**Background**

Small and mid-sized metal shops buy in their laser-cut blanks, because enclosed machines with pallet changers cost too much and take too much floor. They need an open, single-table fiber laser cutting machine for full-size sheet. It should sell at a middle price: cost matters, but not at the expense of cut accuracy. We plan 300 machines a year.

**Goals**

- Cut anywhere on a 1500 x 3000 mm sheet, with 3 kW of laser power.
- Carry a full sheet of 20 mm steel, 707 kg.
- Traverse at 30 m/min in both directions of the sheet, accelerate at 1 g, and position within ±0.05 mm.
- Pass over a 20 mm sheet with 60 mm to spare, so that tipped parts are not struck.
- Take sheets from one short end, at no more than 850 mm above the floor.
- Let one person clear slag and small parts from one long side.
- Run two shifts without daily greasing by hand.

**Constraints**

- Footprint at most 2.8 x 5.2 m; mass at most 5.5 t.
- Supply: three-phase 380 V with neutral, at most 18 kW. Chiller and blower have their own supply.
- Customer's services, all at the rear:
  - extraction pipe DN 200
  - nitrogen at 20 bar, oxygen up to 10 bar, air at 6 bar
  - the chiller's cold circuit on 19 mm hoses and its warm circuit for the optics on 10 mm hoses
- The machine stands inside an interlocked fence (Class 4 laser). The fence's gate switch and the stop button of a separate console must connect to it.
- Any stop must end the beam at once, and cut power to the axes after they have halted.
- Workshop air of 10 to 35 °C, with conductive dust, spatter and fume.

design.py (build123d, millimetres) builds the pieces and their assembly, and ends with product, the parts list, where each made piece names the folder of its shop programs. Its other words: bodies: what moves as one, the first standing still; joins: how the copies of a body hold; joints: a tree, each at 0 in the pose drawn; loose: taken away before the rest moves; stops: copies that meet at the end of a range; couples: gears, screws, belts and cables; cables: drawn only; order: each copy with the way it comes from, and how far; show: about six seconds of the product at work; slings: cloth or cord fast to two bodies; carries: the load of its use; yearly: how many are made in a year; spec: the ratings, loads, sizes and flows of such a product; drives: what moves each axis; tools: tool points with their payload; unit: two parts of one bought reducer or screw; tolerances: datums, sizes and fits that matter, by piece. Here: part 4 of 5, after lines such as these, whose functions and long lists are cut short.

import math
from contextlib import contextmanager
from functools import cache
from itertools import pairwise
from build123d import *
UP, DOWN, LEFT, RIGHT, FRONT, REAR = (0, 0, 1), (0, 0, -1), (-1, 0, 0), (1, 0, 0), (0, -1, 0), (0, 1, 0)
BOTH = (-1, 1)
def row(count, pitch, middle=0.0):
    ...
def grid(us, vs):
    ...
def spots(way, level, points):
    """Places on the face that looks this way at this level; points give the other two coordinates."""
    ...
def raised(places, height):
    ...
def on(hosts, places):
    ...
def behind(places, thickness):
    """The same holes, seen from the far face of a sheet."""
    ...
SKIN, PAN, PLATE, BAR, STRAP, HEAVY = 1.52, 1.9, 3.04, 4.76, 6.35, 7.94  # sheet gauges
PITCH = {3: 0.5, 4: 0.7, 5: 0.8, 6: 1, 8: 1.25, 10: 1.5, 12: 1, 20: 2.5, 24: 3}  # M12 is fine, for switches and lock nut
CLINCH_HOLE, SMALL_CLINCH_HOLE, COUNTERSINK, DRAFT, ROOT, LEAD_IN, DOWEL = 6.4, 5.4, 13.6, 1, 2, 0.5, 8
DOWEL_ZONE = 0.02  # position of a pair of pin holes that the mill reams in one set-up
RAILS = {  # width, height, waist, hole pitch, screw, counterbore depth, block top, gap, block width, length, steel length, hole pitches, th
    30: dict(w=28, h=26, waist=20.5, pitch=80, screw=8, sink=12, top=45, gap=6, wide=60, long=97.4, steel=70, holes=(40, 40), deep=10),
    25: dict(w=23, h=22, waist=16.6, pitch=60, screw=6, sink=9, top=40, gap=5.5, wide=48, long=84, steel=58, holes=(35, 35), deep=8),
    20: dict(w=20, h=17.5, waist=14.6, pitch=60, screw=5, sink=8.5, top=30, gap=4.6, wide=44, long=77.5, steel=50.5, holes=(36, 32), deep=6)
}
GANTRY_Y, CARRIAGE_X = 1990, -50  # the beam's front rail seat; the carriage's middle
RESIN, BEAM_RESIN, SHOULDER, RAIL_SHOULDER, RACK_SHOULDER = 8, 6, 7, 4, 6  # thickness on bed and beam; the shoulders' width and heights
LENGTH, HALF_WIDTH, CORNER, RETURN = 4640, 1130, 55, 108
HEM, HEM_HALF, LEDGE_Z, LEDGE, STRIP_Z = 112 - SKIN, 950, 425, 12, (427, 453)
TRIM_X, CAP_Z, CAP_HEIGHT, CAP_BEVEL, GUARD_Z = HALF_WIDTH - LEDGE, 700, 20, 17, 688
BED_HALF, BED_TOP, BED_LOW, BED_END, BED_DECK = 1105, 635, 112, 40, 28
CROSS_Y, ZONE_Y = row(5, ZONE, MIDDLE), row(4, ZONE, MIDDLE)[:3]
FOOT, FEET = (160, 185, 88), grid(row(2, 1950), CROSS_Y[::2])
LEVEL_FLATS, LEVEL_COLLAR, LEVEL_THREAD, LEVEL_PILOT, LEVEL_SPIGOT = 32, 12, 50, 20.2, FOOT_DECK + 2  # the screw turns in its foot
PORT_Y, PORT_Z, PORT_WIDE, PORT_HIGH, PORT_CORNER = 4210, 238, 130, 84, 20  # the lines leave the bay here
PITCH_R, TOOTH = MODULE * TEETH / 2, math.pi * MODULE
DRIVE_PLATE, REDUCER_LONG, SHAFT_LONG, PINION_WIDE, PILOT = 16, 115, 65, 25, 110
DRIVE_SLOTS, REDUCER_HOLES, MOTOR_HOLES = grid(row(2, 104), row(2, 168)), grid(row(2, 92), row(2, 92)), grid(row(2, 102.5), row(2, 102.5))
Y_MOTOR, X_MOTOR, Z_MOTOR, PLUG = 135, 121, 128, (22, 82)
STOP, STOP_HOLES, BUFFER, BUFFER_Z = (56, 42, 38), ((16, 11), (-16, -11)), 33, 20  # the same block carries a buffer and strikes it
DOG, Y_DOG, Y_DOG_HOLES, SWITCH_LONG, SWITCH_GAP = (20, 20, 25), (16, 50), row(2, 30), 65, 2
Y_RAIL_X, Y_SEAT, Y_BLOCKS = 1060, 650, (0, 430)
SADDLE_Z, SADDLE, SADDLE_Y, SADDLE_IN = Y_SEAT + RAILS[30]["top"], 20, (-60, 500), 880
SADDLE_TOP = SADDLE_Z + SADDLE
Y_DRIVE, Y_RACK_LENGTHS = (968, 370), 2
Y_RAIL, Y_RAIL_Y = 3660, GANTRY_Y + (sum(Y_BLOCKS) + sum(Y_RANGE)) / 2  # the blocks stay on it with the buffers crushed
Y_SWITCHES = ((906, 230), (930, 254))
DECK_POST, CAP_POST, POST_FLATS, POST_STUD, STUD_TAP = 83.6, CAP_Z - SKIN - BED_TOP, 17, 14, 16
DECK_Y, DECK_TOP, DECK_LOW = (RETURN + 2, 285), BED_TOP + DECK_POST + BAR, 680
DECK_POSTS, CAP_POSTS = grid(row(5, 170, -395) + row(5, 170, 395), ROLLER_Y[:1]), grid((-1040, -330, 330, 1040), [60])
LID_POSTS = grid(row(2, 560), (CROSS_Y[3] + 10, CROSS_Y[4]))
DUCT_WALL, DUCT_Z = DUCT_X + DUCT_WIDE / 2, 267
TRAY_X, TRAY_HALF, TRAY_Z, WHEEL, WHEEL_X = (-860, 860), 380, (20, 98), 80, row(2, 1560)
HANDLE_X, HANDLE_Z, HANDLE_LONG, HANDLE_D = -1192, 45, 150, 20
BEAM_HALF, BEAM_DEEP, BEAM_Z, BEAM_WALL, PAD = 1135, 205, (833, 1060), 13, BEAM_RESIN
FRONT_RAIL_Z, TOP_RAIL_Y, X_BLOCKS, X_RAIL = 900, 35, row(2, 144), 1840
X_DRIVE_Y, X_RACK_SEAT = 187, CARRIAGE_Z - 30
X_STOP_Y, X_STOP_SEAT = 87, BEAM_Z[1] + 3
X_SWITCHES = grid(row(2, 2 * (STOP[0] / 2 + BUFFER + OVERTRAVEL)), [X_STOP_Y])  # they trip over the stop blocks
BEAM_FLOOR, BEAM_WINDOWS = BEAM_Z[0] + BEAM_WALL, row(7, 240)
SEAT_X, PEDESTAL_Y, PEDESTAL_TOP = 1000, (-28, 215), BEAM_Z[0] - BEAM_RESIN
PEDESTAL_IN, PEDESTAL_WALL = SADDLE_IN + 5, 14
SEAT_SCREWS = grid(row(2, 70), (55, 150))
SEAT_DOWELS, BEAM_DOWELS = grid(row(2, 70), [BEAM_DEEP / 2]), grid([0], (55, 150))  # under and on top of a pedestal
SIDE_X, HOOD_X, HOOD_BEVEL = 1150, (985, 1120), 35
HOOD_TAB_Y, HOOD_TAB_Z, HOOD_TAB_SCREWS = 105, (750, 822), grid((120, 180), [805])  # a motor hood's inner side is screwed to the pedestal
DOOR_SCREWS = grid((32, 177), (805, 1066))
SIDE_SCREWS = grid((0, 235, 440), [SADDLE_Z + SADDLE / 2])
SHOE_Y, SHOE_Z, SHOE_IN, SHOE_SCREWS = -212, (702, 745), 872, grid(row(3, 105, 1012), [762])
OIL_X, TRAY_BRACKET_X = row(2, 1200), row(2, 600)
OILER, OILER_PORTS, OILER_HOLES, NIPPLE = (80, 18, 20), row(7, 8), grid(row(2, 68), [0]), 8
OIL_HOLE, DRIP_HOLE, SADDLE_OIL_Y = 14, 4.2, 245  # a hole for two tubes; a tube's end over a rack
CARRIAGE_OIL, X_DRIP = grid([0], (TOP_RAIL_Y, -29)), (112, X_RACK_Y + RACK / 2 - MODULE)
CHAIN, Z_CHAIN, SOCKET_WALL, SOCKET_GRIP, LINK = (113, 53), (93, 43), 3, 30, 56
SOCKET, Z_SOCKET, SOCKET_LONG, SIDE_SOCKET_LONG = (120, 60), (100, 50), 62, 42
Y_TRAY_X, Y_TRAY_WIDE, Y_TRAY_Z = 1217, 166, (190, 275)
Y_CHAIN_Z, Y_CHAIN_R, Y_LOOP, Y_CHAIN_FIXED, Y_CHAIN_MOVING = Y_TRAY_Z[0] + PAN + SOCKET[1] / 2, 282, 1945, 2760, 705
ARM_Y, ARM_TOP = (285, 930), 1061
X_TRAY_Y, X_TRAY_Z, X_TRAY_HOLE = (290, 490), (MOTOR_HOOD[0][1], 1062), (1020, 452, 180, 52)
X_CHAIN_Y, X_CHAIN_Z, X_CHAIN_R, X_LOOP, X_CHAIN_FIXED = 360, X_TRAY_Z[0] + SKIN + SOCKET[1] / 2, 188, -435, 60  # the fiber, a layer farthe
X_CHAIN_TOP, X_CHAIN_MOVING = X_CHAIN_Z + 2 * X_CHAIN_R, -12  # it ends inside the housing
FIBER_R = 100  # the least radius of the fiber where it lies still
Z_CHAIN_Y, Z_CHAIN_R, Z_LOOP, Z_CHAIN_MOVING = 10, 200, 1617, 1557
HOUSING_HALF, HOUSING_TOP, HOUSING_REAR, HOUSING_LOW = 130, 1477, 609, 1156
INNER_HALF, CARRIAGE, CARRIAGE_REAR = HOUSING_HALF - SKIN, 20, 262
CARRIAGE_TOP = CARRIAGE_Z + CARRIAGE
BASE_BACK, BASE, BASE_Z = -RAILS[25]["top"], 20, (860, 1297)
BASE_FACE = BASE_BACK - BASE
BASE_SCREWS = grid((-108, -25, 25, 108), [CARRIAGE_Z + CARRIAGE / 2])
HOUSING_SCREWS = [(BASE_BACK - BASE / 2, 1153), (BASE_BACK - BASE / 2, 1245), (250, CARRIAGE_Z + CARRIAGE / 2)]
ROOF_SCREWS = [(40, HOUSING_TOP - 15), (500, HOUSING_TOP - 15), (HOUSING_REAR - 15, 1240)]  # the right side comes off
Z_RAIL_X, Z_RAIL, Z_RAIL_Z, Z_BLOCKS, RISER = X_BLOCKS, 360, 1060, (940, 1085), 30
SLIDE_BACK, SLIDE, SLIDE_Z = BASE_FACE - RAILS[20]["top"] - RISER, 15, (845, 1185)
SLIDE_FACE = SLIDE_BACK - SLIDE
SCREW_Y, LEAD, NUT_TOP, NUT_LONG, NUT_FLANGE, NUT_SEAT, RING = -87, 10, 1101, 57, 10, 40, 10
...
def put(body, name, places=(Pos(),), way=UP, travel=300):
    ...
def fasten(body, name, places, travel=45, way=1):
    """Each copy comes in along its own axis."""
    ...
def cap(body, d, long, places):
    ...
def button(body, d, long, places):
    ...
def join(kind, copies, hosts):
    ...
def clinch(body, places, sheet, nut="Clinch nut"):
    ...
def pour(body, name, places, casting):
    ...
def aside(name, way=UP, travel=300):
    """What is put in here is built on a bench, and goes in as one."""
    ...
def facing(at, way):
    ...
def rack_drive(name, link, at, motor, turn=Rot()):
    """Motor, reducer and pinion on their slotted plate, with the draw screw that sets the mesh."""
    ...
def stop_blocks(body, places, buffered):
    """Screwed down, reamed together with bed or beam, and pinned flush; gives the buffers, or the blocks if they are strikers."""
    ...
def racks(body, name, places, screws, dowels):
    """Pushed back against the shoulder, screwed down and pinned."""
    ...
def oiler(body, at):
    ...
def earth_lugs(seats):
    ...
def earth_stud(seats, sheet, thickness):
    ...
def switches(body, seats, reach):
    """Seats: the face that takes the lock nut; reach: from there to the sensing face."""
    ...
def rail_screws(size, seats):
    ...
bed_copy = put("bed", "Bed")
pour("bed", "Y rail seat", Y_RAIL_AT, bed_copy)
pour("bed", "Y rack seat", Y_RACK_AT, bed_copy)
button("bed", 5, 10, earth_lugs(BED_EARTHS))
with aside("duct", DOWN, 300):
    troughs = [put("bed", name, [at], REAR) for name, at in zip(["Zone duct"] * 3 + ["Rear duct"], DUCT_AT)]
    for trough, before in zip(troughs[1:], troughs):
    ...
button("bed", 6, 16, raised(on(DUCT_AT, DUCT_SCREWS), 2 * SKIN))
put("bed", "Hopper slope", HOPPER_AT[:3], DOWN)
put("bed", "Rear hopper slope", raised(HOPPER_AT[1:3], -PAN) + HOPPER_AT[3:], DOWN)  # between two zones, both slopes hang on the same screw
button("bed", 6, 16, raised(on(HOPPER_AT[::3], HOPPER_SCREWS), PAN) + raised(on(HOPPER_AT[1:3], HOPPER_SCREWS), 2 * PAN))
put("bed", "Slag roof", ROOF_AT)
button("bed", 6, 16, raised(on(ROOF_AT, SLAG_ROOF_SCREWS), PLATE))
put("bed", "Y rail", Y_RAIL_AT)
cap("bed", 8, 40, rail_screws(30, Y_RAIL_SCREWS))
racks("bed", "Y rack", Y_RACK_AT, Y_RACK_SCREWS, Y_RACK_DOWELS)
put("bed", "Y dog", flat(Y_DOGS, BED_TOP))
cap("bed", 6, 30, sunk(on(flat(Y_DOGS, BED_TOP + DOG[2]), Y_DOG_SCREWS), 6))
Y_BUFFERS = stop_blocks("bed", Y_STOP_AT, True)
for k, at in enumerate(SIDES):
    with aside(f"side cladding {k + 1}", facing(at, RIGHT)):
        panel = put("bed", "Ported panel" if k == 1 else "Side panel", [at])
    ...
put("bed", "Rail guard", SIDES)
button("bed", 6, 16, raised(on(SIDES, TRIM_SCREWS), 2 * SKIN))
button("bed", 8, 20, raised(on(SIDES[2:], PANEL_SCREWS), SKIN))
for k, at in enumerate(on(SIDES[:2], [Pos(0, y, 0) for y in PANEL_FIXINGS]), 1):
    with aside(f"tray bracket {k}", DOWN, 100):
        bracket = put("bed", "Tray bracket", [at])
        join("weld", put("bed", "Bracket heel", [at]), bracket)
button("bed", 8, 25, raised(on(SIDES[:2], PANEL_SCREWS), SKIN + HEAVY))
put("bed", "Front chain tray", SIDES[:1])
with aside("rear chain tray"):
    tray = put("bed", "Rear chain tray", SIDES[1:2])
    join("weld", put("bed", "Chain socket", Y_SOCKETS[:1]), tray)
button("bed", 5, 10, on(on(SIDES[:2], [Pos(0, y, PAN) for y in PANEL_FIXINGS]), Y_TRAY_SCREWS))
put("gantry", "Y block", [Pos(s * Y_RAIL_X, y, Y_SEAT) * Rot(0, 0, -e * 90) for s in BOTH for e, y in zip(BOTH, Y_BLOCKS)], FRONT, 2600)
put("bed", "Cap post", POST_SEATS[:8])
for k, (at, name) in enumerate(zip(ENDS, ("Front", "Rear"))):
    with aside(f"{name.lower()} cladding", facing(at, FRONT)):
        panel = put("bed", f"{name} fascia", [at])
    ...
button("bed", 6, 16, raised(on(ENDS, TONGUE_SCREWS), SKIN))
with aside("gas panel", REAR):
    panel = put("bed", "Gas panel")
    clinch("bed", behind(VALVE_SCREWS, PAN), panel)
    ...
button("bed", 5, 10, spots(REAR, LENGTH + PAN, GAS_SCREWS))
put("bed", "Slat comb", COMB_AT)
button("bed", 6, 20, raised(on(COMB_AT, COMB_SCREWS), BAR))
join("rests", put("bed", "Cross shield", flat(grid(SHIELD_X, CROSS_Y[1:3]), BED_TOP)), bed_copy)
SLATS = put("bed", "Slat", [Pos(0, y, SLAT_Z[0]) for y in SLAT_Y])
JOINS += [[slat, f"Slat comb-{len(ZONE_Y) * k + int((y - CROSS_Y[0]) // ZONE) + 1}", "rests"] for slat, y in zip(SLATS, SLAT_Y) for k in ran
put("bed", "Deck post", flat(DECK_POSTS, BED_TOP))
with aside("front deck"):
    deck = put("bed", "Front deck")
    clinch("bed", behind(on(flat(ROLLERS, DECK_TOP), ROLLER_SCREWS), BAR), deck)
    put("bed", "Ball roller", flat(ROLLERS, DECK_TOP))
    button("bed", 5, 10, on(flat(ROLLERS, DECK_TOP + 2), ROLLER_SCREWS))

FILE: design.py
button("bed", 6, 16, flat(DECK_POSTS, DECK_TOP))
put("bed", "Table guard", TABLE_GUARD_AT)
button("bed", 6, 16, raised(on(TABLE_GUARD_AT, TABLE_GUARD_SCREWS), PLATE))

# Bay
with aside("bay"):
    pan = put("bed", "Bay pan")
    clinch("bed", behind(BAY_SCREWS + PAN_EARTHS, PLATE), pan)
    clinch("bed", behind(VENT_SCREWS, PLATE), pan, "Clinch nut M4")
    join("press", put("bed", "Standoff", on([Pos(*BOARD_AT)], flat(BOARD_HOLES, PAN_LOW)), DOWN, 30), pan)
    walls = [join("weld", put("bed", name, on(ROOM_AT, [Rot(0, 0, turn + way) * Pos(size / 2, 0, 0) for way in (0, 180)])), pan)
             for name, turn, size in (("Bay wall", 0, ROOM[0]), ("Bay end wall", 90, ROOM[1]))]
    JOINS += [[end, side, "weld"] for k in (0, 2) for side in walls[0][k:k + 2] for end in walls[1][k:k + 2]]
    join("glue", put("bed", "Bay gasket", ROOM_AT), walls[0])
    for name, at in ENTRIES.items():
        join("snap", put("bed", f"{name} grommet", flat([at], PAN_FLOOR)), pan)
    put("bed", "Filter", flat(VENTS, PAN_FLOOR))
    put("bed", "Fan", flat(VENTS[:1], PAN_FLOOR + FILTER))
    cap("bed", 4, 60, raised(VENT_SCREWS[:4], FILTER + FAN_DEEP))
    cap("bed", 4, 20, raised(VENT_SCREWS[4:], FILTER))
    for name, (places, _) in BAY.items():
        put("bed", name, flat(places, PAN_FLOOR))
    button("bed", 5, 10, raised(BAY_SCREWS, 2))
    button("bed", 5, 10, earth_lugs(PAN_EARTHS))
    put("bed", "Interface board", [Pos(*BOARD_AT, PAN_LOW + STANDOFF)])
    button("bed", 3, 8, on([Pos(*BOARD_AT)], flat(BOARD_HOLES, PAN_LOW + STANDOFF + BOARD[2])))
put("bed", "Deck post", raised(POST_SEATS[-8:], PLATE))

# Gantry; the Y bellows go on before the beam covers their screws
Y_STRIKERS = []
for s, side in zip(BOTH, ("Left", "Right")):
    with aside(f"{side.lower()} saddle"):
        saddle_copy = put("gantry", f"{side} saddle")
        Y_STRIKERS += stop_blocks("gantry", Y_STRIKER_AT[s], False)
    cap("gantry", 8, 20, sunk(y_block_screws(s), 8))
    oiler("gantry", SADDLE_OILER_AT[s])
    join("press", put("gantry", "Dowel 8x24", seat_holes(SEAT_DOWELS, s, SADDLE_TOP - 12)), saddle_copy)
put("gantry", "Tow bracket")
cap("gantry", 8, 25, raised(TOW_SCREWS, HEAVY))
switches("gantry", flat(Y_SWITCHES, SADDLE_TOP), SADDLE_TOP - BED_TOP - DOG[2] - SWITCH_GAP)
SLINGS = [[copy, "bed", "gantry"] for copy in put("bed", "Pleated bellows front", Y_BELLOWS_AT[:2]) + put("bed", "Pleated bellows rear", Y_BELLOWS_AT[2:])]
button("bed", 6, 16, raised(Y_FOOT_SCREWS, 2))
button("gantry", 6, 16, raised(on([GANTRY.inverse()], on(Y_BELLOWS_AT, Y_TAB_SCREWS)), 2))
put("gantry", "Left pedestal")
put("gantry", "Right pedestal")
with aside("beam"):
    beam_copy = put("gantry", "Beam")
    for name, places in (("Beam seat", flat(grid(row(2, 2 * SEAT_X), [0]), BEAM_Z[0])), ("X top seat", X_RAIL_AT[:1]), ("X front seat", X_RAIL_AT[1:]), ("X rack seat", X_RACK_AT)):
        pour("gantry", name, places, beam_copy)
    put("gantry", "Bellows ledge", way=DOWN)
    button("gantry", 6, 12, raised(LEDGE_SCREWS, SKIN))
    fasten("gantry", "X rail", X_RAIL_AT, 100)
    cap("gantry", 6, 30, rail_screws(25, X_RAIL_SCREWS))
    racks("gantry", "X rack", X_RACK_AT, X_RACK_SCREWS, X_RACK_DOWELS)
    X_BUFFERS = stop_blocks("gantry", X_STOP_AT, True)
for s in BOTH:
    fasten("gantry", "Washer M10", seat_holes(SEAT_SCREWS, s, BEAM_FLOOR), 260)
    fasten("gantry", "Cap screw M10x150", seat_holes(SEAT_SCREWS, s, BEAM_FLOOR + 2), 400)
    join("press", put("gantry", "Dowel 8x40", seat_holes(BEAM_DOWELS, s, BEAM_FLOOR - 40)), beam_copy)
RACK_DRIVES = [rack_drive("Y left", "gantry", Y_DRIVE_AT[-1], "Y motor", TURN), rack_drive("Y right", "gantry", Y_DRIVE_AT[1], "Y motor")]
put("gantry", "Oil unit", [Pos(x, BEAM_DEEP, FRONT_RAIL_Z) for x in OIL_X], REAR)
put("gantry", "X tray bracket", [Pos(x, 0, 0) for x in TRAY_BRACKET_X], REAR)
for x, seats in REAR_SCREWS.items():
    button("gantry", 6, 16, raised(seats, 3 if x in OIL_X else STRAP))
fasten("gantry", "Beam sensor", BEAM_SENSOR_AT)

# Carriage
put("carriage", "X block", X_BLOCK_AT, RIGHT, 1400)
with aside("carriage plate"):
    put("carriage", "Carriage plate")
    X_STRIKER, = stop_blocks("carriage", X_STRIKER_AT, False)
cap("carriage", 6, 20, sunk(X_BLOCK_SCREWS[:8], 6))
RACK_DRIVES.append(rack_drive("X", "carriage", X_DRIVE_AT, "X motor"))
switches("carriage", flat(X_SWITCHES, CARRIAGE_TOP), CARRIAGE_TOP - X_STOP_SEAT - STOP[2] - SWITCH_GAP)
with aside("Z base", FRONT):
    base = put("carriage", "Z base")
    join("press", fasten("carriage", "Dowel 8x24", raised(Z_BASE_DOWELS[:3], RAIL_SHOULDER - 24) + raised(Z_BASE_DOWELS[3:], BLOCK_DOWEL_DEEP - 24)), base)
    oiler("carriage", CARRIAGE_OILER_AT)
cap("carriage", 6, 20, sunk(X_BLOCK_SCREWS[8:], 6))
cap("carriage", 8, 30, sunk(spots(FRONT, BASE_FACE, BASE_SCREWS), 8))
switches("carriage", spots(REAR, BASE_BACK, Z_SWITCHES), BASE_BACK - SLIDE_BACK - DOG[2] - SWITCH_GAP)

# Z unit
put("carriage", "Z rail", Z_RAIL_AT, FRONT)
cap("carriage", 5, 20, rail_screws(20, Z_RAIL_SCREWS))
put("slide", "Z block", Z_BLOCK_AT, UP, 450)
SCREW_AT = Pos(0, SCREW_Y, 0)
with aside("ball screw", FRONT):
    ball_screw = step(place("Z screw", "Ball screw", [SCREW_AT]) + place("slide", "Ball nut", [SCREW_AT * Pos(0, 0, NUT_TOP)]))[:1]
    put("slide", "Nut seat", way=DOWN, travel=120)
    cap("slide", 5, 20, on([SCREW_AT], flat(NUT_HOLES, NUT_TOP)))
    for at, name, count in zip(BEARING_BLOCK_AT, ("Thrust bearing", "Foot bearing"), (2, 1)):
        with aside(f"{name.lower()} block", facing(at, UP), 100):
            housing = put("carriage", "Bearing block", [at])
            join("glue", fasten("carriage", "Z buffer", behind([at], 0)), housing)
        for k in range(count):
            seat = raised([at], BLOCK_LIP + 8 * k)
            step(place("carriage", f"{name} outer", seat) + place("Z screw", f"{name} inner", seat), facing(at, UP), 80)
    join("snap", put("Z screw", "Circlip", [SCREW_AT * Pos(0, 0, SCREW_FOOT - 9.05)], DOWN, 20), ball_screw)
    fasten("carriage", "Outer spacer", raised(BEARING_BLOCK_AT[1:], BLOCK_LIP + 8))  # leaves the foot bearing 0.4 to float
    caps = [at * Pos(0, 0, z) for at, z in zip(BEARING_BLOCK_AT, (BLOCK_LIP + 16, BLOCK_HIGH))]  # the thrust pair stands 0.2 proud, so its cap clamps it
    fasten("carriage", "Bearing cap", caps, 60)
    cap("carriage", 4, 12, on(caps, flat(CAP_HOLES, PLATE)))
    put("Z screw", "Bearing spacer", [SCREW_AT * Pos(0, 0, SCREW_TOP + 16)], UP, 60)
    for z in (24, 30):  # nut and counter nut
        put("Z screw", "Lock nut M12", [SCREW_AT * Pos(0, 0, SCREW_TOP + z)], UP, 60)
cap("carriage", 6, 60, sunk(on(BEARING_BLOCK_AT, BEARING_BLOCK_SCREWS), 6))
coupling = join("clamp", put("Z screw", "Coupling", [SCREW_AT * Pos(0, 0, SCREW_TOP + JOURNAL + 1)]), ball_screw)
put("carriage", "Z motor plate", [Pos(0, 0, BASE_Z[1])])
cap("carriage", 6, 25, flat(MOTOR_PLATE_SCREWS, BASE_Z[1] + MOTOR_PLATE))
Z_MOTOR_AT = SCREW_AT * Pos(0, 0, BASE_Z[1] + MOTOR_PLATE)
Z_MOTOR_COPIES = step(place("carriage", "Z motor", [Z_MOTOR_AT]) + place("Z screw", "Z motor rotor", [Z_MOTOR_AT]))
join("clamp", Z_MOTOR_COPIES[1:], coupling)
cap("carriage", 5, 16, on([Z_MOTOR_AT], flat(Z_MOTOR_HOLES, 7)))
put("slide", "Slide riser", on(Z_RAIL_AT, [Pos(sum(Z_BLOCKS) / 2 - Z_RAIL_Z, 0, RAILS[20]["top"])]), FRONT)
with aside("slide", FRONT):
    put("slide", "Z slide")
    fasten("slide", "Switch dog", spots(REAR, SLIDE_BACK, [Z_DOG]))
    cap("slide", 6, 30, sunk(spots(REAR, SLIDE_BACK + DOG[2], [Z_DOG]), 6))
cap("slide", 5, 45, sunk(Z_BLOCK_SCREWS, 5))
cap("slide", 6, 20, sunk(spots(FRONT, SLIDE_FACE, NUT_SEAT_SCREWS), 6))
oiler("slide", SLIDE_OILER_AT)
with aside("Z cover lid", FRONT):
    lid = put("slide", "Z cover lid")
    join("weld", put("slide", "Z chain socket", Z_SOCKETS[1:]), lid)
    clinch("slide", behind(flat(CLEAT_SCREWS, Z_CHAIN_MOVING - SOCKET_LONG), BAR), lid)
button("slide", 6, 16, spots(FRONT, SLIDE_FACE - BAR, LID_SCREWS))
with aside("head", FRONT):
    head_copy = step(place("slide", "Cutting head", [HEAD_AT]) + place("focus", "Focus lens", [HEAD_AT]))[:1]
    join("press", fasten("slide", "Hose adapter", on([HEAD_AT], ADAPTER_AT), 20), head_copy)  # pushed in; the fittings' collets grip their stems all round
    put("slide", "Nozzle", [HEAD_AT], DOWN, 30)
cap("slide", 6, 16, sunk(on([HEAD_AT], spots(FRONT, OPTICAL_AXIS - 12, HEAD_HOLES)), 6))

# Bellows, housings and chains
SLINGS += [[copy, "gantry", "carriage"] for copy in put("gantry", "Pleated bellows left") + put("gantry", "Pleated bellows right")]
button("gantry", 6, 12, raised(X_FOOT_SCREWS, 2))
button("carriage", 6, 16, raised(X_TAB_SCREWS, 2))
put("bed", "End cap", [at * Pos(0, 0, CAP_Z) for at in ENDS])
fasten("bed", "Countersunk screw M6x35", on(ENDS, flat(CAP_POSTS, CAP_Z + CAP_HEIGHT - 0.08)))
for s, side in zip(BOTH, ("Left", "Right")):
    out, hood_at = (s, 0, 0), Pos(s * (HOOD_X[0] + HOOD_WIDE / 2), 0, 0)
    put("gantry", f"{side} shoe", way=FRONT)
    button("gantry", 5, 12, spots(FRONT, PEDESTAL_Y[0] - SKIN, mirrored(SHOE_SCREWS, s)))
    with aside(f"{side.lower()} end housing", UP, 600):
        wall = put("gantry", f"{side} end plate")
        hood = join("weld", put("gantry", "End hood", [hood_at], (-s, 0, 0)), wall)
        if s > 0:
            arm = join("weld", put("gantry", "Chain arm wall", way=out), wall)
            arm = join("weld", put("gantry", "Chain arm", way=out), arm)
            join("weld", put("gantry", "Chain socket", Y_SOCKETS[1:], DOWN), arm)
        clinch("gantry", behind(spots(out, s * SIDE_X, DOOR_SCREWS[1::2]), SKIN), wall)
        join("glue", fasten("gantry", "Hood window", [hood_at * hood_slope().location]), hood)
    with aside(f"{side.lower()} motor hood", REAR, 450):
        motor_hood = put("gantry", f"{side} motor hood")
        clinch("gantry", behind(flat(mirrored(HOOD_SCREWS, s), X_TRAY_Z[0]) + spots(out, s * (SIDE_X - SKIN), HOOD_SIDE_SCREWS), SKIN), motor_hood)
    button("gantry", 5, 12, spots(out, s * SIDE_X, SIDE_SCREWS + HOOD_SIDE_SCREWS) + spots((-s, 0, 0), s * (PEDESTAL_IN - SKIN), HOOD_TAB_SCREWS))
    put("gantry", "Service door", [Pos(s * (SIDE_X + SKIN / 2), 0, 0)], out, 5 if s > 0 else 100)
    button("gantry", 5, 12, spots(out, s * (SIDE_X + SKIN), DOOR_SCREWS))
    with aside(f"{side.lower()} tray end", UP):
        tray = put("gantry", f"{side} tray end")
        join("snap", put("gantry", "Tray grommet", flat([(s * X_TRAY_HOLE[0], X_TRAY_HOLE[1])], X_TRAY_Z[0] + SKIN)), tray)
    button("gantry", 5, 10, flat(mirrored(HOOD_SCREWS, s), X_TRAY_Z[0] + SKIN))
with aside("X chain tray", UP, 500):
    tray = put("gantry", "X chain tray")
    join("weld", put("gantry", "Chain socket", [X_SOCKET]), tray)
button("gantry", 5, 10, raised(X_TRAY_SCREWS, SKIN))
with aside("carriage housing", UP, 800):
    roof = put("carriage", "Housing roof")
    wall = join("weld", put("carriage", "Left housing side", [Pos(SKIN / 2 - HOUSING_HALF, 0, 0)], LEFT), roof)
    with aside("chain hood", RIGHT):
        chain_hood = put("carriage", "Chain hood")
        clinch("carriage", chain_hood_screws(), chain_hood)
    join("weld", chain_hood, wall)
    join("weld", put("carriage", "Z chain socket", Z_SOCKETS[:1]), roof)
    clinch("carriage", behind(spots(RIGHT, INNER_HALF, ROOF_SCREWS), SKIN), roof)
    put("carriage", "Right housing side", [Pos(HOUSING_HALF - SKIN / 2, 0, 0)], RIGHT)
    button("carriage", 5, 10, spots(RIGHT, HOUSING_HALF, ROOF_SCREWS))
for s in BOTH:
    button("carriage", 5, 12, spots((s, 0, 0), s * HOUSING_HALF, HOUSING_SCREWS))
button("carriage", 5, 12, raised(HORN_SCREWS, SKIN))
for axis, bodies, at in (("Y", ("bed", "gantry"), Pos(Y_TRAY_X, Y_LOOP, Y_CHAIN_Z + Y_CHAIN_R) * Rot(0, 0, 90)),
                         ("X", ("gantry", "carriage"), Pos(X_LOOP, X_CHAIN_Y, X_CHAIN_Z + X_CHAIN_R)),
                         ("Z", ("carriage", "slide"), Plane((0, Z_CHAIN_Y, Z_LOOP), DOWN, FRONT).location)):
    SLINGS.append([*put(bodies[0], f"Energy chain {axis}", [at], facing(at, LEFT), 200), *bodies])

for body, at, size, under in (("bed", Y_SOCKETS[0], SOCKET, PAN), ("gantry", Y_SOCKETS[1], SOCKET, HEAVY), ("gantry", X_SOCKET, SOCKET, SKIN),
                              ("carriage", Z_SOCKETS[0], Z_SOCKET, 0), ("slide", Z_SOCKETS[1], Z_SOCKET, 0)):  # through socket, end link and tray or bracket
    long = size[1] + (20 if under == HEAVY else 10)
    fasten(body, f"Cap screw M5x{long}", on([at], socket_holes(size)), long + 5)
    fasten(body, "Lock nut M5", behind(on([at], socket_holes(size)), size[1] + under), 15)
cap("carriage", 5, 60, behind(chain_hood_screws(), PLATE + 0.5 + CHAIN[1]))

# Covers go on when the lines are in; then feet and trolleys
with aside("Z cover", FRONT):
    cover = put("slide", "Z cover")
    join("weld", put("slide", "Z cover cleat", way=REAR), cover)
button("slide", 5, 12, spots(FRONT, SLIDE_FACE - SKIN, COVER_SCREWS) + flat(CLEAT_SCREWS, Z_CHAIN_MOVING - SOCKET_LONG + PAN))
with aside("tray cover", UP, 100):
    cover = put("bed", "Tray cover")
    clinch("bed", behind(TRAY_COVER_SCREWS, PAN + PLATE), cover)
button("bed", 5, 10, TRAY_COVER_SCREWS)
for k, at in enumerate(LID_AT, 1):
    with aside(f"bay lid {k}"):
        earth_stud(on([at], LID_EARTH), put("bed", "Bay lid", [at]), PLATE)
button("bed", 6, 16, on(LID_AT, flat(LID_POSTS)))
for k, (x, y) in enumerate(FEET):
    with aside(f"foot {k + 1}", DOWN, 60):
        leveller = put("bed", "Levelling screw", spots(DOWN, FOOT[2] + LEVEL_COLLAR, [(x, y)]))
        put("bed", "Lock nut M20", spots(DOWN, BED_LOW, [(x, y)]), UP, 70)
        join("rests", leveller, put("bed", "Foot", [Pos(x, y, 0)], DOWN, 40))
        fasten("bed", "Wide washer M8", spots(DOWN, FOOT[2] - LEVEL_SPIGOT, [(x, y)]))
        cap("bed", 8, 16, spots(DOWN, FOOT[2] - LEVEL_SPIGOT - 2, [(x, y)]))
for k, zone in enumerate(ZONE_Y, 1):
    body = f"trolley {k}"
    FRAMES[body] = Pos(0, zone, 0)
    with aside(body, LEFT, 2200):
        tray = put(body, "Trolley tray")
        tongue = join("weld", put(body, "Handle tongue", way=LEFT), tray)
        join("weld", put(body, "Handle bar", spots(REAR, 0, [(HANDLE_X, HANDLE_Z)]), LEFT), tongue)
        axles = [p for s in BOTH for p in spots((0, s, 0), s * TRAY_HALF, grid(WHEEL_X, [WHEEL / 2]))]
        fasten(body, "Wheel", raised(axles, 0.2))
        fasten(body, "Axle screw", axles)
        fasten(body, "Lock nut M8", behind(axles, PLATE))


def copies(name, piece):
    return [p * piece for p in PLACES[name]]


# ---------------------------------------------------------------- lines

BOARD_PLUGS = {
    **dict(zip(("supply", "stop", "contactor 1", "contactor 2", "brake", "nitrogen", "oxygen", "oil", "lamp"), grid([-80, -56, -32, -16, *row(5, 16, 48)], [-40]))),
    **{f"switch {k}": (x, 40) for k, x in enumerate(row(3, 24, -46) + row(3, 24, 46), 1)}, "controller": (-92, 0), "dampers": (92, 0),
    "torque 1": (-68, -40), "torque 2": (-44, -40), "beam": (34, 40),
}
OVERHEAD, FLAT_TURN, OIL_R = 670, FIBER_R - LANES[0], 12  # height of the lines in the bay; radius of the middle lane round a level corner, and of the oil tubes
PIERCED = {name: [] for name in ENTRIES}
POWER, SIGNAL, SENSOR, CONTROL, FEEDER, EARTH, GAS, OIL = ((9, "orange plastic"), (6, "black rubber"), (4, "black rubber"), (5, "grey plastic"), (12, "black rubber"),
                                                           (7, "green-yellow plastic"), (10, "white plastic"), (4, "clear"))  # the gas hose is polyamide, bore 6.5
WATER_HOSE = 10  # polyurethane, bore 6.5, from the rear fittings to the head's adapters


def station(body, *point, radius=None):
    return body, (FRAMES.get(body, Pos()) * Pos(*point)).position, radius


def line(d, finish, *stations):
    """A cable or hose through these corners, bent round each of them."""
    through = []
    note = lambda body, p, way: through.append([body, [round(v, 1) for v in p], [round(v, 3) for v in way]])
    note(stations[0][0], stations[0][1], (stations[1][1] - stations[0][1]).normalized())
    for (_, a, _), (body, b, radius), (_, c, _) in zip(stations, stations[1:], stations[2:]):
        come, go, radius = (b - a).normalized(), (c - b).normalized(), radius or 3 * d + 4
        angle = math.radians(come.get_angle(go))
        if angle > 0.01:
            inward = (go - come * come.dot(go)).normalized()
            start, count = b - come * radius * math.tan(angle / 2), math.ceil(radius * angle / 120)
            for turn in (angle * k / count for k in range(count + 1)):
                p = start + come * radius * math.sin(turn) + inward * radius * (1 - math.cos(turn))
                if (p - Vector(through[-1][1])).length > 1:
                    note(body, p, come * math.cos(turn) + inward * math.sin(turn))
    note(stations[-1][0], stations[-1][1], (stations[-1][1] - stations[-2][1]).normalized())
    return {"d": d, "finish": finish, "through": through}


def run(body, *points, radius=None):
    return [station(body, *p, radius=radius) for p in points]


def terminal(name, index, copy=0):
    if name == "board":
        return Vector(*BOARD_AT, PAN_LOW + STANDOFF + BOARD[2] + 0.5) + Vector(*BOARD_PLUGS[index])
    floor = PAN_FLOOR if name in BAY else GAS_Z[0] + PAN
    return Vector(*UNITS[name][0][copy], floor + UNITS[name][1][2] + 10) + Vector(*terminals(name)[index])


def lug(stud):
    return (stud * Pos(*LUG)).position


def rising(source, height):
    return run("bed", source, (source.X, source.Y, height))


def jumper(d, finish, a, b, height):
    return line(d, finish, *rising(a, height), *rising(b, height)[::-1])


def from_bay(d, source, entry, hole, high, low, radius=None):
    """Up from a terminal, and down through a hole of its own in one of the floor's grommets."""
    PIERCED[entry].append((*hole, d))
    x, y = (middle + offset for middle, offset in zip(ENTRIES[entry], hole))
    return [*rising(source, high), station("bed", x, y, high), station("bed", x, y, low, radius=radius)]


def service_line(d, finish, source, outside):
    """Leaves the electrics by the next free hole of the service grommet; the front rows pass under the rear ones."""
    k = len(PIERCED["Service"])
    hole = (row(3, 22)[k % 3], row(6, 19)[-1 - k // 3])
    return line(d, finish, *from_bay(d, source, "Service", hole, 640 + 8 * (k % 6), INLET_Z - 12 * (k // 3)), *outside)


def to_gantry(d, source, u, v):
    """Out through the bed's side, along the tray, through the Y chain and the arm. source: a terminal in the bay, or the way to the line's lane under the pan."""
    x, low, high, loop = Y_TRAY_X + u, Y_CHAIN_Z + v, Y_CHAIN_Z + 2 * Y_CHAIN_R - v, Y_CHAIN_R - v
    start = from_bay(d, source, "Chain", (v, u), OVERHEAD + v, low, FIBER_R) if isinstance(source, Vector) else source
    return [*start, station("bed", x, PORT_Y + u, low, radius=FLAT_TURN + u),
            station("bed", x, Y_LOOP - loop, low, radius=loop), station("gantry", x, Y_LOOP - GANTRY_Y - loop, high, radius=loop),
            station("gantry", x, ARM_Y[1] - 40 + v, high, radius=FIBER_R), station("gantry", x, ARM_Y[1] - 40 + v, X_CHAIN_Z + v, radius=FIBER_R)]


def x_chain(u, v, corners, radius=None):
    """Through the X chain, which it leaves at the first corner's x."""
    y, loop = X_CHAIN_Y - u, X_CHAIN_R - v
    return [station("gantry", X_LOOP - loop, y, X_CHAIN_Z + v, radius=loop), station("carriage", X_LOOP - CARRIAGE_X - loop, y, X_CHAIN_TOP - v, radius=loop),
            *run("carriage", (corners[0][0], y, X_CHAIN_TOP - v), *corners, radius=radius)]


def z_chain(lane):
    rear, front, top = Z_CHAIN_Y + Z_CHAIN_R, Z_CHAIN_Y - Z_CHAIN_R, Z_LOOP + Z_CHAIN_R
    return [station("carriage", lane, rear, top, radius=Z_CHAIN_R), station("slide", lane, front, top, radius=Z_CHAIN_R), station("slide", lane, front, 1430, radius=200)]


def to_carriage(d, source, u, v, corners, radius=None):
    return [*to_gantry(d, source, u, v), station("gantry", Y_TRAY_X + u, X_CHAIN_Y - u, X_CHAIN_Z + v, radius=FLAT_TURN + u), *x_chain(u, v, corners, radius)]


def head_line(d, finish, source, u, lane, port, corners=None, radius=None):
    """In the chains' outermost layer, where they bend least; lane is its x in the Z chain."""
    clear, rear, end = HOUSING_TOP - 36, Z_CHAIN_Y + Z_CHAIN_R, (HEAD_AT * Pos(*port)).position
    corners = corners or [(68 - u, X_CHAIN_Y - u - 60, X_CHAIN_TOP + 2 * LAYER), (lane, rear + 58, clear), (lane, rear, clear)]
    return line(d, finish, *to_carriage(d, source, u, -LAYER, corners, radius), *z_chain(lane), station("slide", end.X, end.Y, 1270, radius=200), station("slide", *end))


def hose_way(start, u):
    """Gas and water for the head stay under the pan: forward from the rear, down, and into their lane."""
    x, low, last = 590 + u, Y_CHAIN_Z - LAYER, start[-1][1]
    return [*start, *run("bed", (last.X, 4445, last.Z), (x, 4340, low), (x, PORT_Y + u, low))]


def inlet(x, z=INLET_Z, face=LENGTH):
    """The inner end of a fitting."""
    return station("bed", x, face - 14, z)


def fiber():
    """In the carriage it swings down beside the X motor and up again, to keep its radius."""
    (x, _), wide, (entry_x, entry_y), y = BAY["Laser source"][0][0], BAY["Laser source"][1][0], ENTRIES["Water"], PORT_Y + LANES[0]
    boot, side, low = x + wide / 2 + FIBER_BOOT, X_CHAIN_MOVING + SOCKET_GRIP + FIBER_R + 3, X_CHAIN_TOP - 2 * FIBER_R
    PIERCED["Water"].append((boot + FIBER_R - entry_x, y - entry_y, 7))
    start = run("bed", (boot, y, FIBER_Z), (boot + FIBER_R, y, FIBER_Z), (boot + FIBER_R, y, Y_CHAIN_Z - LAYER), radius=FIBER_R)
    corners = [(side, X_CHAIN_Y - LANES[0], low), (side, X_DRIVE_Y, low), (side, X_DRIVE_Y, HOUSING_TOP - 120), (2 * LAYER, Z_CHAIN_Y + Z_CHAIN_R, HOUSING_TOP - 27)]
    return head_line(7, "yellow plastic", start, LANES[0], 2 * LAYER, (0, 0, QBH_TOP), corners, FIBER_R)


def carriage_line(d, finish, source, u, v, *corners):
    return line(d, finish, *to_carriage(d, source, u, v, corners))


def gantry_line(d, finish, source, u, y, *corners):
    """Stays beside the X chain, at this y in the tray."""
    return line(d, finish, *to_gantry(d, source, u, 0), *run("gantry", (Y_TRAY_X + u, y, X_CHAIN_Z), *corners))


def moving_lines():
    tray, upper, plug_y = X_CHAIN_Z - LAYER, X_CHAIN_TOP - LAYER, Y_DRIVE[1] + PLUG[1]
    y_plug, x_plug = SADDLE_TOP + DRIVE_PLATE + REDUCER_LONG + Y_MOTOR - 45, CARRIAGE_TOP + DRIVE_PLATE + REDUCER_LONG + X_MOTOR - 45
    z_plug, switch_top = (SCREW_Y + 44, BASE_Z[1] + MOTOR_PLATE + 85), SWITCH_GAP + SWITCH_LONG
    lines = []
    for k, (s, kind, y) in enumerate(((1, 0, 458), (1, 1, 446), (-1, 0, 470), (-1, 1, 434))):  # Y motors
        x = s * Y_DRIVE[0] + (1 - 2 * kind) * PLUG[0]
        lines.append(gantry_line(*(POWER, SIGNAL)[kind], terminal("Servo drive", kind, int(s > 0)), LANES[k], y, (x + 120, y, tray), (x, plug_y, tray), (x, plug_y, y_plug)))
    for k, (x, y) in enumerate(Y_SWITCHES):
        down, lane, low = 1080 + 14 * k, 463 + 6 * k, 810 - 20 * k
        lines.append(gantry_line(*SENSOR, terminal("board", f"switch {k + 1}"), LANES[4 + k], lane, (down, lane, X_CHAIN_Z), (down, lane, low), (down, y, low), (x, y, low), (x, y, BED_TOP + DOG[2] + switch_top)))
    sensor = BEAM_SENSOR_AT[0].position + Vector(0, 18, 0)
    lines.append(gantry_line(*SENSOR, terminal("board", "beam"), (LANES[5] + LANES[6]) / 2, 477, (sensor.X, 477, tray), (sensor.X, 440, 1078), (sensor.X, 265, 1078), (sensor.X, 265, sensor.Z), sensor))
    pump = (BEAM_DEEP + 45, FRONT_RAIL_Z + 70)
    lines.append(gantry_line(4, "grey plastic", terminal("board", "oil"), LANES[6], 482, (OIL_X[1] + 25, 482, tray), (OIL_X[1] + 25, 440, 1078), (OIL_X[1] + 25, pump[0], 1078), (OIL_X[1] + 25, *pump)))
    lines.append(line(4, "grey plastic", *run("gantry", *[(x, pump[0], z) for x, z in ((OIL_X[1] + 5, pump[1]), (OIL_X[1] + 5, 1020), (OIL_X[0] + 25, 1020), (OIL_X[0] + 25, pump[1]))])))
    for k, (kind, y) in enumerate(zip((POWER, SIGNAL), (X_DRIVE_Y + PLUG[0], X_DRIVE_Y - PLUG[0]))):  # X motor
        z = upper + 6 + 20 * k
        lines.append(carriage_line(*kind, terminal("Servo drive", k, 2), LANES[5 - k], LAYER, (PLUG[1] + 12 * k, 270, z), (PLUG[1], y, z), (PLUG[1], y, x_plug)))
    for k, (kind, source) in enumerate((((7, "orange plastic"), terminal("Z servo drive", 0)), (SIGNAL, terminal("Z servo drive", 1)), (CONTROL, terminal("board", "brake")))):
        x, y = 104 + 8 * k, 50 - 20 * k
        lines.append(carriage_line(*kind, source, LANES[3 - k], LAYER, (x, 150, upper), (x, y, z_plug[1]), (12 * k - 12, y, z_plug[1]), (12 * k - 12, *z_plug)))
    for k, ((x, y), u, turn) in enumerate(zip(X_SWITCHES, (LANES[0], LANES[6]), ((39, X_CHAIN_Y - LANES[0], 1290), (43, 285, 1335)))):
        lane = math.copysign(110, x)  # past the motor's plugs
        lines.append(carriage_line(*SENSOR, terminal("board", f"switch {k + 3}"), u, LAYER, turn, (lane, 265, turn[2]), (lane, y + 40, turn[2]), (x, y, turn[2]), (x, y, X_STOP_SEAT + STOP[2] + switch_top)))
    for k, (x, z) in enumerate(Z_SWITCHES):
        y, high = 40 + 15 * k, 1345 + 6 * k
        lines.append(carriage_line(*SENSOR, terminal("board", f"switch {k + 5}"), LANES[5 + k], -LAYER, (50 - 10 * k, 290, high), (119, 270, high), (119, y, high), (x, y, z), (x, SLIDE_BACK + DOG[2] + switch_top, z)))
    head, plug = ((HEAD_AT * Pos(*port)).position for port in (WATER_PORTS[1], QBH_PORTS[0]))
    feed, back = (p.position for p in raised(ADAPTER_AT, ADAPTER))
    return lines + [
        fiber(),
        head_line(*GAS, hose_way(rising(terminal("Nitrogen valve", 0), 350), LANES[1]), LANES[1], LAYER, GAS_PORT),
        head_line(WATER_HOSE, "blue plastic", hose_way([inlet(HEAD_WATER_X[0])], LANES[2]), LANES[2], 0, feed),
        line(6, "blue plastic", *run("slide", head, head + Vector(0, 0, 30), plug - Vector(0, 0, 30), plug)),
        head_line(WATER_HOSE, "red plastic", hose_way([inlet(HEAD_WATER_X[1])], LANES[3]), LANES[3], -LAYER, back),
        head_line(*SIGNAL, terminal("Height controller", 0), LANES[4], -2 * LAYER, HEAD_PLUG),
    ]


def oil_lines():
    """The left pump serves both saddles, the right one the carriage and, through it, the slide."""
    def outlet(body, at, port, lift):
        return run(body, *[(at * Pos(OILER_PORTS[port], 0, OILER[2] + NIPPLE + out)).position for out in (0, lift)], radius=OIL_R)

    def tube(body, at, port, lift, *corners):
        return line(*OIL, *outlet(body, at, port, lift), *run(body, *corners, radius=OIL_R))

    lines, (y, z), side = [], (BEAM_DEEP + 35, FRONT_RAIL_Z + 50), 55  # a pump's outlets
    for s, at in SADDLE_OILER_AT.items():
        x, rail, drip, high = at.position.X, s * Y_RAIL_X, s * (Y_DRIVE[0] + PITCH_R), SADDLE_TOP + OILER[2] + NIPPLE
        feed = [(x, y, z), (OIL_X[0] - side, y, z)] if s < 0 else [(x, 222, z + 36), (-400, 222, z + 36), (-480, y, z), (OIL_X[0] + side, y, z)]
        lines += [tube("gantry", at, 0, 100, *feed), tube("gantry", at, 3, 38, (drip, SADDLE_OIL_Y, high + 38), (drip, SADDLE_OIL_Y, SADDLE_TOP))]
        for k, (e, block_y) in enumerate(zip(BOTH, Y_BLOCKS), 1):
            down, low = SADDLE_OIL_Y + 3 * e, Y_SEAT + nipple(30).Z
            lines.append(tube("gantry", at, k, 12 + 8 * k, (rail, down, high + 12 + 8 * k), (rail, down, low), (rail, block_y - e * nipple(30).X, low)))
    at, lane = CARRIAGE_OILER_AT, -LAYER / 2
    start = run("gantry", (OIL_X[1] + side, y, z), (700, y, z), (700, 270, 1000), (700, 270, 1078), (640, X_CHAIN_Y - lane, 1078), (540, X_CHAIN_Y - lane, X_CHAIN_Z), radius=OIL_R)
    lines.append(line(*OIL, *start, *x_chain(lane, 0, [(55, 300, 1310), (-100, 280, 1310), (-100, 60, 1310)], OIL_R), *outlet("carriage", at, 0, 50)[::-1]))
    for k, block_at in enumerate(X_BLOCK_AT):
        tip, high = (block_at * Pos(nipple(25))).position, CARRIAGE_TOP + 30
        x = math.copysign(3, tip.X)
        lines.append(tube("carriage", at, (2, 5, 3, 4)[k], 20, (x, BASE_BACK + OILER[2] + NIPPLE + 20, high), (x, tip.Y, high), (x, tip.Y, tip.Z), tip))
    lines.append(tube("carriage", at, 6, 40, (X_DRIP[0], 60, 1200), (*X_DRIP, 1200), (*X_DRIP, CARRIAGE_TOP)))
    rear, front, inlet_z = Z_CHAIN_Y + Z_CHAIN_R, Z_CHAIN_Y - Z_CHAIN_R, SLIDE_OILER_AT.position.Z + OILER_PORTS[6]
    lane = -2 * LAYER - (SIGNAL[0] + OIL[0]) / 2  # in the Z chain, beside the head's lead
    lines.append(line(*OIL, *outlet("carriage", at, 1, 70), *run("carriage", (lane, 70, HOUSING_TOP - 36), (lane, rear, HOUSING_TOP - 36), radius=OIL_R), *z_chain(lane),
                      *run("slide", (SLIDE_OIL[0][0], front, inlet_z + 100), radius=OIL_R), *outlet("slide", SLIDE_OILER_AT, 6, SLIDE_FACE - OILER[2] - NIPPLE - front)[::-1]))
    for k, block_at in enumerate(Z_BLOCK_AT):
        tip, (x, middle), lift = (block_at * Pos(nipple(20))).position, SLIDE_OIL[k // 2], 14 + 5 * (k == 1)
        y, z = SLIDE_FACE - OILER[2] - NIPPLE - lift, middle + math.copysign(3, tip.Z - middle)
        crossing = [(x, y, SLIDE_OILER_AT.position.Z + OILER_PORTS[k + 1])] * (x > 0)  # over the head, to the right-hand blocks
        lines.append(tube("slide", SLIDE_OILER_AT, k + (x > 0), lift, *crossing, (x, y, z), (x, tip.Y, z), (tip.X, tip.Y, z), tip))
    x, z = NUT_OIL
    return lines + [tube("slide", SLIDE_OILER_AT, 2, 14, (x, SLIDE_FACE - OILER[2] - NIPPLE - 14, z), (x, SCREW_Y, z), (-24, SCREW_Y, z))]


def bay_lines():
    mains, branch = (14, "black rubber"), (8, "black rubber")
    pairs = [
        (*EARTH, terminal("Main breaker", 1), lug(PAN_EARTHS[2])),
        (*FEEDER, terminal("Main breaker", 0), terminal("Contactor", 1)), (*FEEDER, terminal("Contactor", 0), terminal("Contactor", 1, 1)),
        (*FEEDER, terminal("Contactor", 0, 1), terminal("Drive breaker", 1)), (*FEEDER, terminal("Contactor", 2, 1), terminal("Control breaker", 1, 1)),
        (*FEEDER, terminal("Main breaker", 4), terminal("Control breaker", 1)), (*branch, terminal("Control breaker", 0), terminal("Power supply", 3)),
        *[(*branch, terminal("Drive breaker", way), terminal("Servo drive", 3, k)) for k, way in enumerate((0, 2, 3))],
        (*branch, terminal("Control breaker", 0, 1), terminal("Z servo drive", 3)),
        *[(*CONTROL, terminal("Motion controller", k), terminal("Servo drive", 2, k)) for k in range(3)],
        (*CONTROL, terminal("Height controller", 1), terminal("Z servo drive", 2)), (*CONTROL, terminal("Height controller", 2), terminal("Motion controller", 4)),
        (*CONTROL, terminal("Power supply", 2), terminal("board", "supply")), (*CONTROL, terminal("Power supply", 1), terminal("Motion controller", 3)),
        (*CONTROL, terminal("Power supply", 0), terminal("Height controller", 3)), (8, "grey plastic", terminal("Motion controller", 5), terminal("board", "controller")),
        (*CONTROL, terminal("Power supply", 4), Vector(VENTS[0][0] - 40, VENTS[0][1] + 54, PAN_FLOOR + FILTER + FAN_DEEP)),
        (7, "grey plastic", terminal("Safety relay", 0), terminal("board", "stop")),
        *[(*CONTROL, terminal("board", f"contactor {k + 1}"), terminal("Contactor", 5, k)) for k in range(2)],
        *[(*CONTROL, terminal("Contactor", 4, k), terminal("Safety relay", 1 + k)) for k in range(2)],
        *[(*CONTROL, terminal("board", f"torque {k + 1}"), terminal("Servo drive", 4, k)) for k in range(2)],  # to the Y drives
    ]
    lines = [jumper(*pair, 620 + 9 * (k % 5)) for k, pair in enumerate(pairs)]
    for at, stud in zip(LID_AT, PAN_EARTHS):  # long enough to stand a lid beside its opening
        top, low = lug(at * raised(LID_EARTH, PLATE)[0]), lug(stud)
        lines.append(line(*EARTH, *rising(top, 600), *run("bed", (top.X, 4000, 600), (low.X, 4000, 600)), *rising(low, 600)[::-1]))
    for k, x in enumerate(WATER_X):  # bore 19
        hole = ((-22, 0), (22, 40))[k]
        lines.append(line(25, "blue plastic", *from_bay(25, terminal("Laser source", k), "Water", hole, 660, INLET_Z), *run("bed", (x, 4500, INLET_Z)), inlet(x)))
    return lines

def service_lines():
    """All that joins the electrics to the rear, to the stop buttons and to the laser source."""
    def to_inlet(x):
        return [station("bed", x, 4500, INLET_Z), inlet(x)]

    def to_control(x):
        return run("bed", (x, 4535, INLET_Z), (x, 4535, CONTROL_Z), (x, LENGTH - LEDGE - CONTROL_DEEP, CONTROL_Z))

    def to_valve(name, index):
        end = terminal(name, index)
        return [station("bed", end.X, 4450, INLET_Z + 15), *rising(end, INLET_Z + 15)[::-1]]

    def to_source(d, index):
        return from_bay(d, terminal("Laser source", index), "Source", (row(3, 22)[index - 2], 0), 620 + 15 * (index - 2), INLET_Z)[::-1]

    switch_y, switch_z, (y, z) = LENGTH - LEDGE - SKIN - ISOLATOR[1] + 25, CONTROL_Z - ISOLATOR[0] / 2, FRONT_STOP
    beside, under = TRIM_X - 8, BED_TOP - 75  # between the bed's wall and the trim
    front_stop = run("bed", (380, 4555, INLET_Z), (380, 4555, under), (beside, 4555, under), (beside, 90, under), (1040, 27, under), (980, 27, under), (980, 27, z), (1000, y, z), (TRIM_X - CONTROL_DEEP, y, z))
    load_x, earths, bond = 2 * ISOLATOR_X - MAINS_X, [lug(stud) for stud in BED_EARTHS], lug(ENDS[1] * raised(FASCIA_EARTH, SKIN)[0])
    ways = [
        (14, "black rubber", terminal("Main breaker", 3), run("bed", (load_x, switch_y, INLET_Z), (load_x, switch_y, switch_z))),
        (*CONTROL, terminal("Motion controller", 7), to_inlet(NETWORK_X)), (*SIGNAL, terminal("Safety relay", 3), to_inlet(SIGNAL_X[0])),
        (*SIGNAL, terminal("Safety relay", 4), to_inlet(SIGNAL_X[1])), (*CONTROL, terminal("Motion controller", 9), to_inlet(SIGNAL_X[2])),
        (*CONTROL, terminal("Safety relay", 5), to_control(CONTROLS["Stop button"])), (*CONTROL, terminal("Safety relay", 6), to_control(CONTROLS["Key switch"])),
        (*CONTROL, terminal("board", "lamp"), to_control(CONTROLS["Emission lamp"])), (*CONTROL, terminal("Safety relay", 7), front_stop),
        (*CONTROL, terminal("board", "dampers"), to_valve("Damper valves", 6)), (*CONTROL, terminal("board", "oxygen"), to_valve("Oxygen stop valve", 2)),
        (*CONTROL, terminal("Motion controller", 6), to_valve("Oxygen valve", 2)), (*CONTROL, terminal("board", "nitrogen"), to_valve("Nitrogen valve", 2)),
        (*FEEDER, terminal("Contactor", 3, 1), to_source(FEEDER[0], 2)), (*CONTROL, terminal("Safety relay", 8), to_source(CONTROL[0], 3)),
        (*CONTROL, terminal("Motion controller", 8), to_source(CONTROL[0], 4)),
    ]
    return [service_line(*way) for way in ways] + [
        line(14, "black rubber", inlet(MAINS_X), *run("bed", (MAINS_X, switch_y, INLET_Z), (MAINS_X, switch_y, switch_z))),
        line(*EARTH, inlet(MAINS_X - 11), *run("bed", (MAINS_X - 11, 4570, INLET_Z)), *rising(earths[0], INLET_Z)[::-1]),
        line(*EARTH, *run("bed", bond, (bond.X, 4570, bond.Z)), *rising(earths[1], bond.Z)[::-1]),
    ]


def gas_lines():
    lines = [jumper(*GAS, terminal(a, 0), terminal(b, k), 325) for a, b, k in (("Oxygen stop valve", "Oxygen valve", 1), ("Oxygen valve", "Nitrogen valve", 0))]
    for name, x in GAS_INLETS.items():
        air = name == "Damper valves"
        lines.append(line(*((10, "blue plastic") if air else GAS), inlet(x, GAS_INLET_Z, LENGTH + PAN), *run("bed", (x, 4610, GAS_INLET_Z)), *rising(terminal(name, 7 if air else 1), GAS_INLET_Z)[::-1]))
    for k, (zone, port) in enumerate(grid(ZONE_Y, CYLINDER_PORTS)):  # air to both ends of each damper cylinder, along the duct and under its roof
        start, z, end = terminal("Damper valves", k), 366 - 8 * k, (DUCT_WALL + CYLINDER_X, zone + port)
        corners = [(start.X, 4435, z), (DUCT_WALL + 10, 4435, z), (DUCT_WALL + 10, end[1] + 90, z), (*end, z), (*end, DUCT_Z + 24)]
        lines.append(line(6, "blue plastic", *rising(start, z), *run("bed", *corners)))
    return lines


CABLES = moving_lines() + bay_lines() + service_lines() + gas_lines() + oil_lines()


# ---------------------------------------------------------------- parts list

def threads(places, d, depth, male=False, pitch=None):
    return [{"male": male, "d": d, "pitch": pitch or PITCH[d], "from": list(p.position), "to": list((p * Pos(0, 0, -depth)).position)} for p in places]


def pin_holes(mouths):
    return {"features": [{"at": list(p.position), "d": DOWEL, "size": "H7", "position": DOWEL_ZONE} for p in raised(mouths, -DOWEL)]}


def made(material, finish, *names, **more):
    return {name: {"folder": name.lower().replace(" ", "_"), "material": material, "finish": finish, **more} for name in names}


def bought(name, material, finish, grams, **more):
    return {"bought": name, "material": material, "finish": finish, "grams": grams, **more}


def guide(axis, size, length, per_metre, block_grams):
    name, r = f"profile rail and carriage {size}, standard, {length} long, two blocks", RAILS[size]
    return {f"{axis} rail": bought(name, "bearing steel", "ground steel", round(per_metre * length)),
            f"{axis} block": bought(name, "bearing steel", "ground steel", block_grams, threads=threads(flat(block_holes(size), r["top"]), r["screw"], r["deep"]))}


def unit(name, **parts):
    return {piece.replace("_", " "): bought(name, *data[:3], **({"threads": data[3]} if data[3:] else {})) for piece, data in parts.items()}


STEEL, SHEET, ALLOY, WHITE, BLACK, GREY = "mild steel S235", "steel DC01", "aluminium 6061-T6", "white paint", "black paint", "dark grey paint"
ORIGIN = [Pos()]
PIECES = {
    **made("cast iron", GREY, "Bed", threads=threads(POST_SEATS, 8, 17) + threads(spots(DOWN, BED_LOW, FEET), 20, LEVEL_THREAD)),
    **made("cast iron", GREY, "Foot"),
    **made("aluminium A356", GREY, "End cap"),
    **made("aluminium A356", WHITE, "Beam"),
    **made("free-cutting steel 11SMnPb30", "blackened steel", "Levelling screw", threads=threads(raised(ORIGIN, -5), 20, LEVEL_THREAD - 5, True)),
    **made("free-cutting steel 11SMnPb30", "zinc steel", "Deck post", "Cap post", threads=threads(raised(ORIGIN, -2.5), 8, POST_STUD - 2.5, True)),
    **made(STEEL, "black steel", "Slat", "Slag roof", "Cross shield", "Slat comb"),  # bare; slats and combs earth the sheet for the height sensor
    **made(STEEL, "blackened steel", "Stop block", "Switch dog", "Y dog", "Draw block", "Pinion washer", "Bearing cap"),
    **made(SHEET, WHITE, "Front fascia", "Rear fascia", "Side panel", "Ported panel", "Chain hood", "Left end plate", "Right end plate", "Service door", "Left motor hood",
           "Right motor hood", "Left shoe", "Right shoe", "Bellows ledge", "Left housing side", "Right housing side", "Housing roof", "Chain arm", "Chain arm wall", "X chain tray",
           "Left tray end", "Right tray end", "Gas panel"),
    **made(SHEET, "#e4e6e8 paint", "Z cover", "Z cover cleat", "End hood"),
    **made(STEEL, "#e4e6e8 paint", "Z cover lid"),
    **made(STEEL, "#85888b paint", "Handle tongue", "Front deck", "Tray cover"),
    **made(STEEL, WHITE, "Chain socket", "Z chain socket", "X tray bracket", "Handle bar"),
    **made("stainless steel 304", "stainless steel", "Front trim", "Rear trim", "Side trim"),
    **made(SHEET, "#e0201c paint", "Front strip", "Rear strip", "Side strip"),
    **made(SHEET, BLACK, "Rail guard", "Table guard", "Hopper slope", "Rear hopper slope"),
    **made(SHEET, "#85888b paint", "Bay pan", "Bay wall", "Bay end wall", "Bay lid", "Front chain tray", "Rear chain tray", "Trolley tray"),
    **made(SHEET, GREY, "Zone duct", "Rear duct", "Duct wall", "Duct lid", "Duct blank", "Duct outlet", "Gate guide"),
    **made(STEEL, GREY, "Exhaust spigot", "Tray bracket", "Bracket heel"),
    **made("galvanised steel DX51D", "zinc steel", "Damper gate"),
    **made("acrylic", "black plastic", "Hood window"),
    **made(ALLOY, WHITE, "Left pedestal", "Right pedestal"),
    **made(ALLOY, "aluminium", "Left saddle", "Drive plate", "Slide riser", "Nut seat", "Bearing block", "Z motor plate"),
    **made(ALLOY, "aluminium", "Right saddle", threads=threads(flat(Y_SWITCHES, SADDLE_TOP), 12, SADDLE)),
    **made(ALLOY, "aluminium", "Carriage plate", threads=threads(flat(X_SWITCHES, CARRIAGE_TOP), 12, CARRIAGE)),
    **made(ALLOY, "black anodised aluminium", "Z base", threads=threads(spots(FRONT, BASE_FACE, Z_SWITCHES), 12, BASE)),
    **made(ALLOY, "black anodised aluminium", "Z slide"),
    **made("FR4", "green plastic", "Interface board"),
    **made(STEEL, WHITE, "Tow bracket"),
    **guide("Y", 30, Y_RAIL, 4.47, 880), **guide("X", 25, X_RAIL, 3.21, 510), **guide("Z", 20, Z_RAIL, 2.21, 300),
    **{f"{name} seat": bought(f"metal-filled epoxy resin for machine seats, {grams} g", "epoxy resin", "dark grey plastic", grams)
       for name, grams in (("Y rail", 2050), ("Y rack", 1750), ("X top", 720), ("X front", 740), ("X rack", 690), ("Beam", 330))},
    "Y rack": bought("ground rack, module 2, 24 x 24, two lengths of 260 teeth, with screw and pin holes", "steel C45", "ground steel", 12900),
    "X rack": bought("ground rack, module 2, 24 x 24, 260 teeth, with screw and pin holes", "steel C45", "ground steel", 6450),
    "Pinion": bought("ground pinion, module 2, 30 teeth, bore 25 with keyway", "case-hardening steel 16MnCr5", "ground steel", 450),
    "Key": bought("parallel key DIN 6885 8 x 7 x 20", "steel C45", "bright steel", 9),
    **unit("planetary reducer 120, 10:1, 140 N m rated, 280 N m peak", Reducer=("steel", "grey steel", 4300, threads(spots(DOWN, 0, REDUCER_HOLES) + flat(MOTOR_HOLES, REDUCER_LONG), 8, 16)),
           Reducer_output=("steel", "bright steel", 1500, threads(spots(DOWN, 0.5 - SHAFT_LONG, [(0, 0)]), 8, 19)), Reducer_input=("steel", "bright steel", 450, threads(raised(HUB_SCREW, -5.5), 5, 13))),
    **unit("AC servo motor 400 V 1.5 kW, 7.2 N m, 2000 rpm, absolute encoder", Y_motor=("steel", BLACK, 4700), Y_motor_rotor=("steel", "bright steel", 2000)),
    **unit("AC servo motor 400 V 1 kW, 4.8 N m, 2000 rpm, absolute encoder", X_motor=("steel", BLACK, 3700), X_motor_rotor=("steel", "bright steel", 1500)),
    **unit("AC servo motor 230 V 400 W, 1.27 N m, 3000 rpm, 24 V brake, absolute encoder", Z_motor=("steel", BLACK, 1300), Z_motor_rotor=("steel", "bright steel", 400)),
    **unit("ball screw and nut 16 x 10, thread 213 long, both journals 12, 10.8 kN", Ball_nut=("bearing steel", "grey steel", 241),
           Ball_screw=("bearing steel", "bright steel", 370, threads(raised(ORIGIN, SCREW_TOP + JOURNAL), 12, 14, True))),
    **unit("angular contact ball bearing 7001, 12 x 28 x 8", Thrust_bearing_outer=("bearing steel", "bright steel", 15), Thrust_bearing_inner=("bearing steel", "bright steel", 7)),
    "Foot bearing outer": {"bought": "BEARING 6001"}, "Foot bearing inner": {"bought": "BEARING 6001"},
    "Bearing spacer": bought("ground spacer sleeve 12 x 17 x 8", "steel", "bright steel", 7),
    "Outer spacer": bought("ground spacer sleeve 24 x 28 x 7.4", "steel", "bright steel", 9),
    "Circlip": bought("external circlip DIN 471 12 x 1", "spring steel", "blackened steel", 0.5, flexible=True),
    "Coupling": bought("bellows coupling with clamp hubs 32 x 35, bores 10 and 14", "aluminium", "aluminium", 65),
    "Z buffer": bought("buffer ring 26 x 17 x 10", "rubber", "black rubber", 4),
    "Buffer": bought("profile damper 37 x 33, 65 J over 16, with its M6 screw", "TPE", "black rubber", 30, threads=threads(ORIGIN, 6, 18, True)),
    "Limit switch": bought("inductive proximity switch M12 x 1, flush, 24 V, PNP, normally closed, range 4 mm", "brass", "chrome", 30, threads=threads(raised(ORIGIN, SWITCH_LONG - 4), 12, SWITCH_LONG - 4, True)),
    "Oil distributor": bought("metering oil distributor, six outlets for 4 mm tube", "aluminium", "aluminium", 95),
    "Beam sensor": bought("screw-in temperature sensor M6 x 10, Pt1000", "steel", "stainless steel", 8, threads=threads(ORIGIN, 6, 10, True)),
    "Oil unit": bought("electric oil pump with 0.5 L tank, 24 V 8 W", "ABS", "grey plastic", 1300),
    **unit("autofocus fiber laser cutting head, 24 V 30 W focus motor, water cooled, QBH socket for a 3 kW beam, capacitive height sensing",
           Cutting_head=("aluminium", "#3a3c40 paint", 3600, threads(spots(DOWN, 10, [(0, 0)]), 14, 7, pitch=1)), Focus_lens=("glass", "clear", 60)),
    "Hose adapter": bought("push-in stem adapter, 6 mm stem to 10 mm tube, for water, 1 MPa", "brass", "chrome", 22),
    "Nozzle": bought("cutting nozzle 28, bore 2, M14 x 1", "copper", "copper", 25, threads=threads(raised(ORIGIN, 15), 14, 5, True, 1)),
    **{f"Pleated bellows {name}": bought(f"flame-resistant fabric bellows with end and guide frames, {kind}", "fabric", "#1c1c1c fabric", grams)
       for name, kind, grams in (("front", "218 x 70, front", 2600), ("rear", "218 x 70, rear", 2600), ("left", "290 x 270, left", 2200), ("right", "290 x 270, right", 2200))},
    **{f"Energy chain {axis}": bought(f"closed energy chain {size[0]} x {size[1]}, radius {radius}, end links with steel bushes and strain relief", "PA6", "#1c1c1c plastic",
                                      round(1.9 * (math.pi * radius + sum(runs))), flexible=True)  # it bends at the hinges of its links
       for axis, (size, radius, runs) in CHAINS.items()},
    "Ball roller": bought("ball transfer unit 22, flange with two holes, 120 kg", "steel", "bright steel", 150),
    "Wheel": bought("solid wheel 80 x 20, bore 10, plain bearing", "PA6", "black plastic", 90),
    "Axle screw": bought("shoulder screw 10 x 20, M8, ISO 7379, 12.9", "steel", "blackened steel", 26, threads=threads(ORIGIN, 8, 13, True)),
    **unit("round air cylinder 20 x 200, double acting, with feet, 188 N at 6 bar", Damper_cylinder=("steel", "stainless steel", 330),
           Damper_rod=("steel", "chrome", 130, threads(raised(CYLINDER_AXIS, ROD_TIP + ROD_THREAD), 8, ROD_THREAD, True))),
    "Laser source": bought("fiber laser source 3 kW, 380 V, water cooled, 19 inch, two-channel interlock, with fiber and QBH plug", "steel", "light grey paint", 55000),
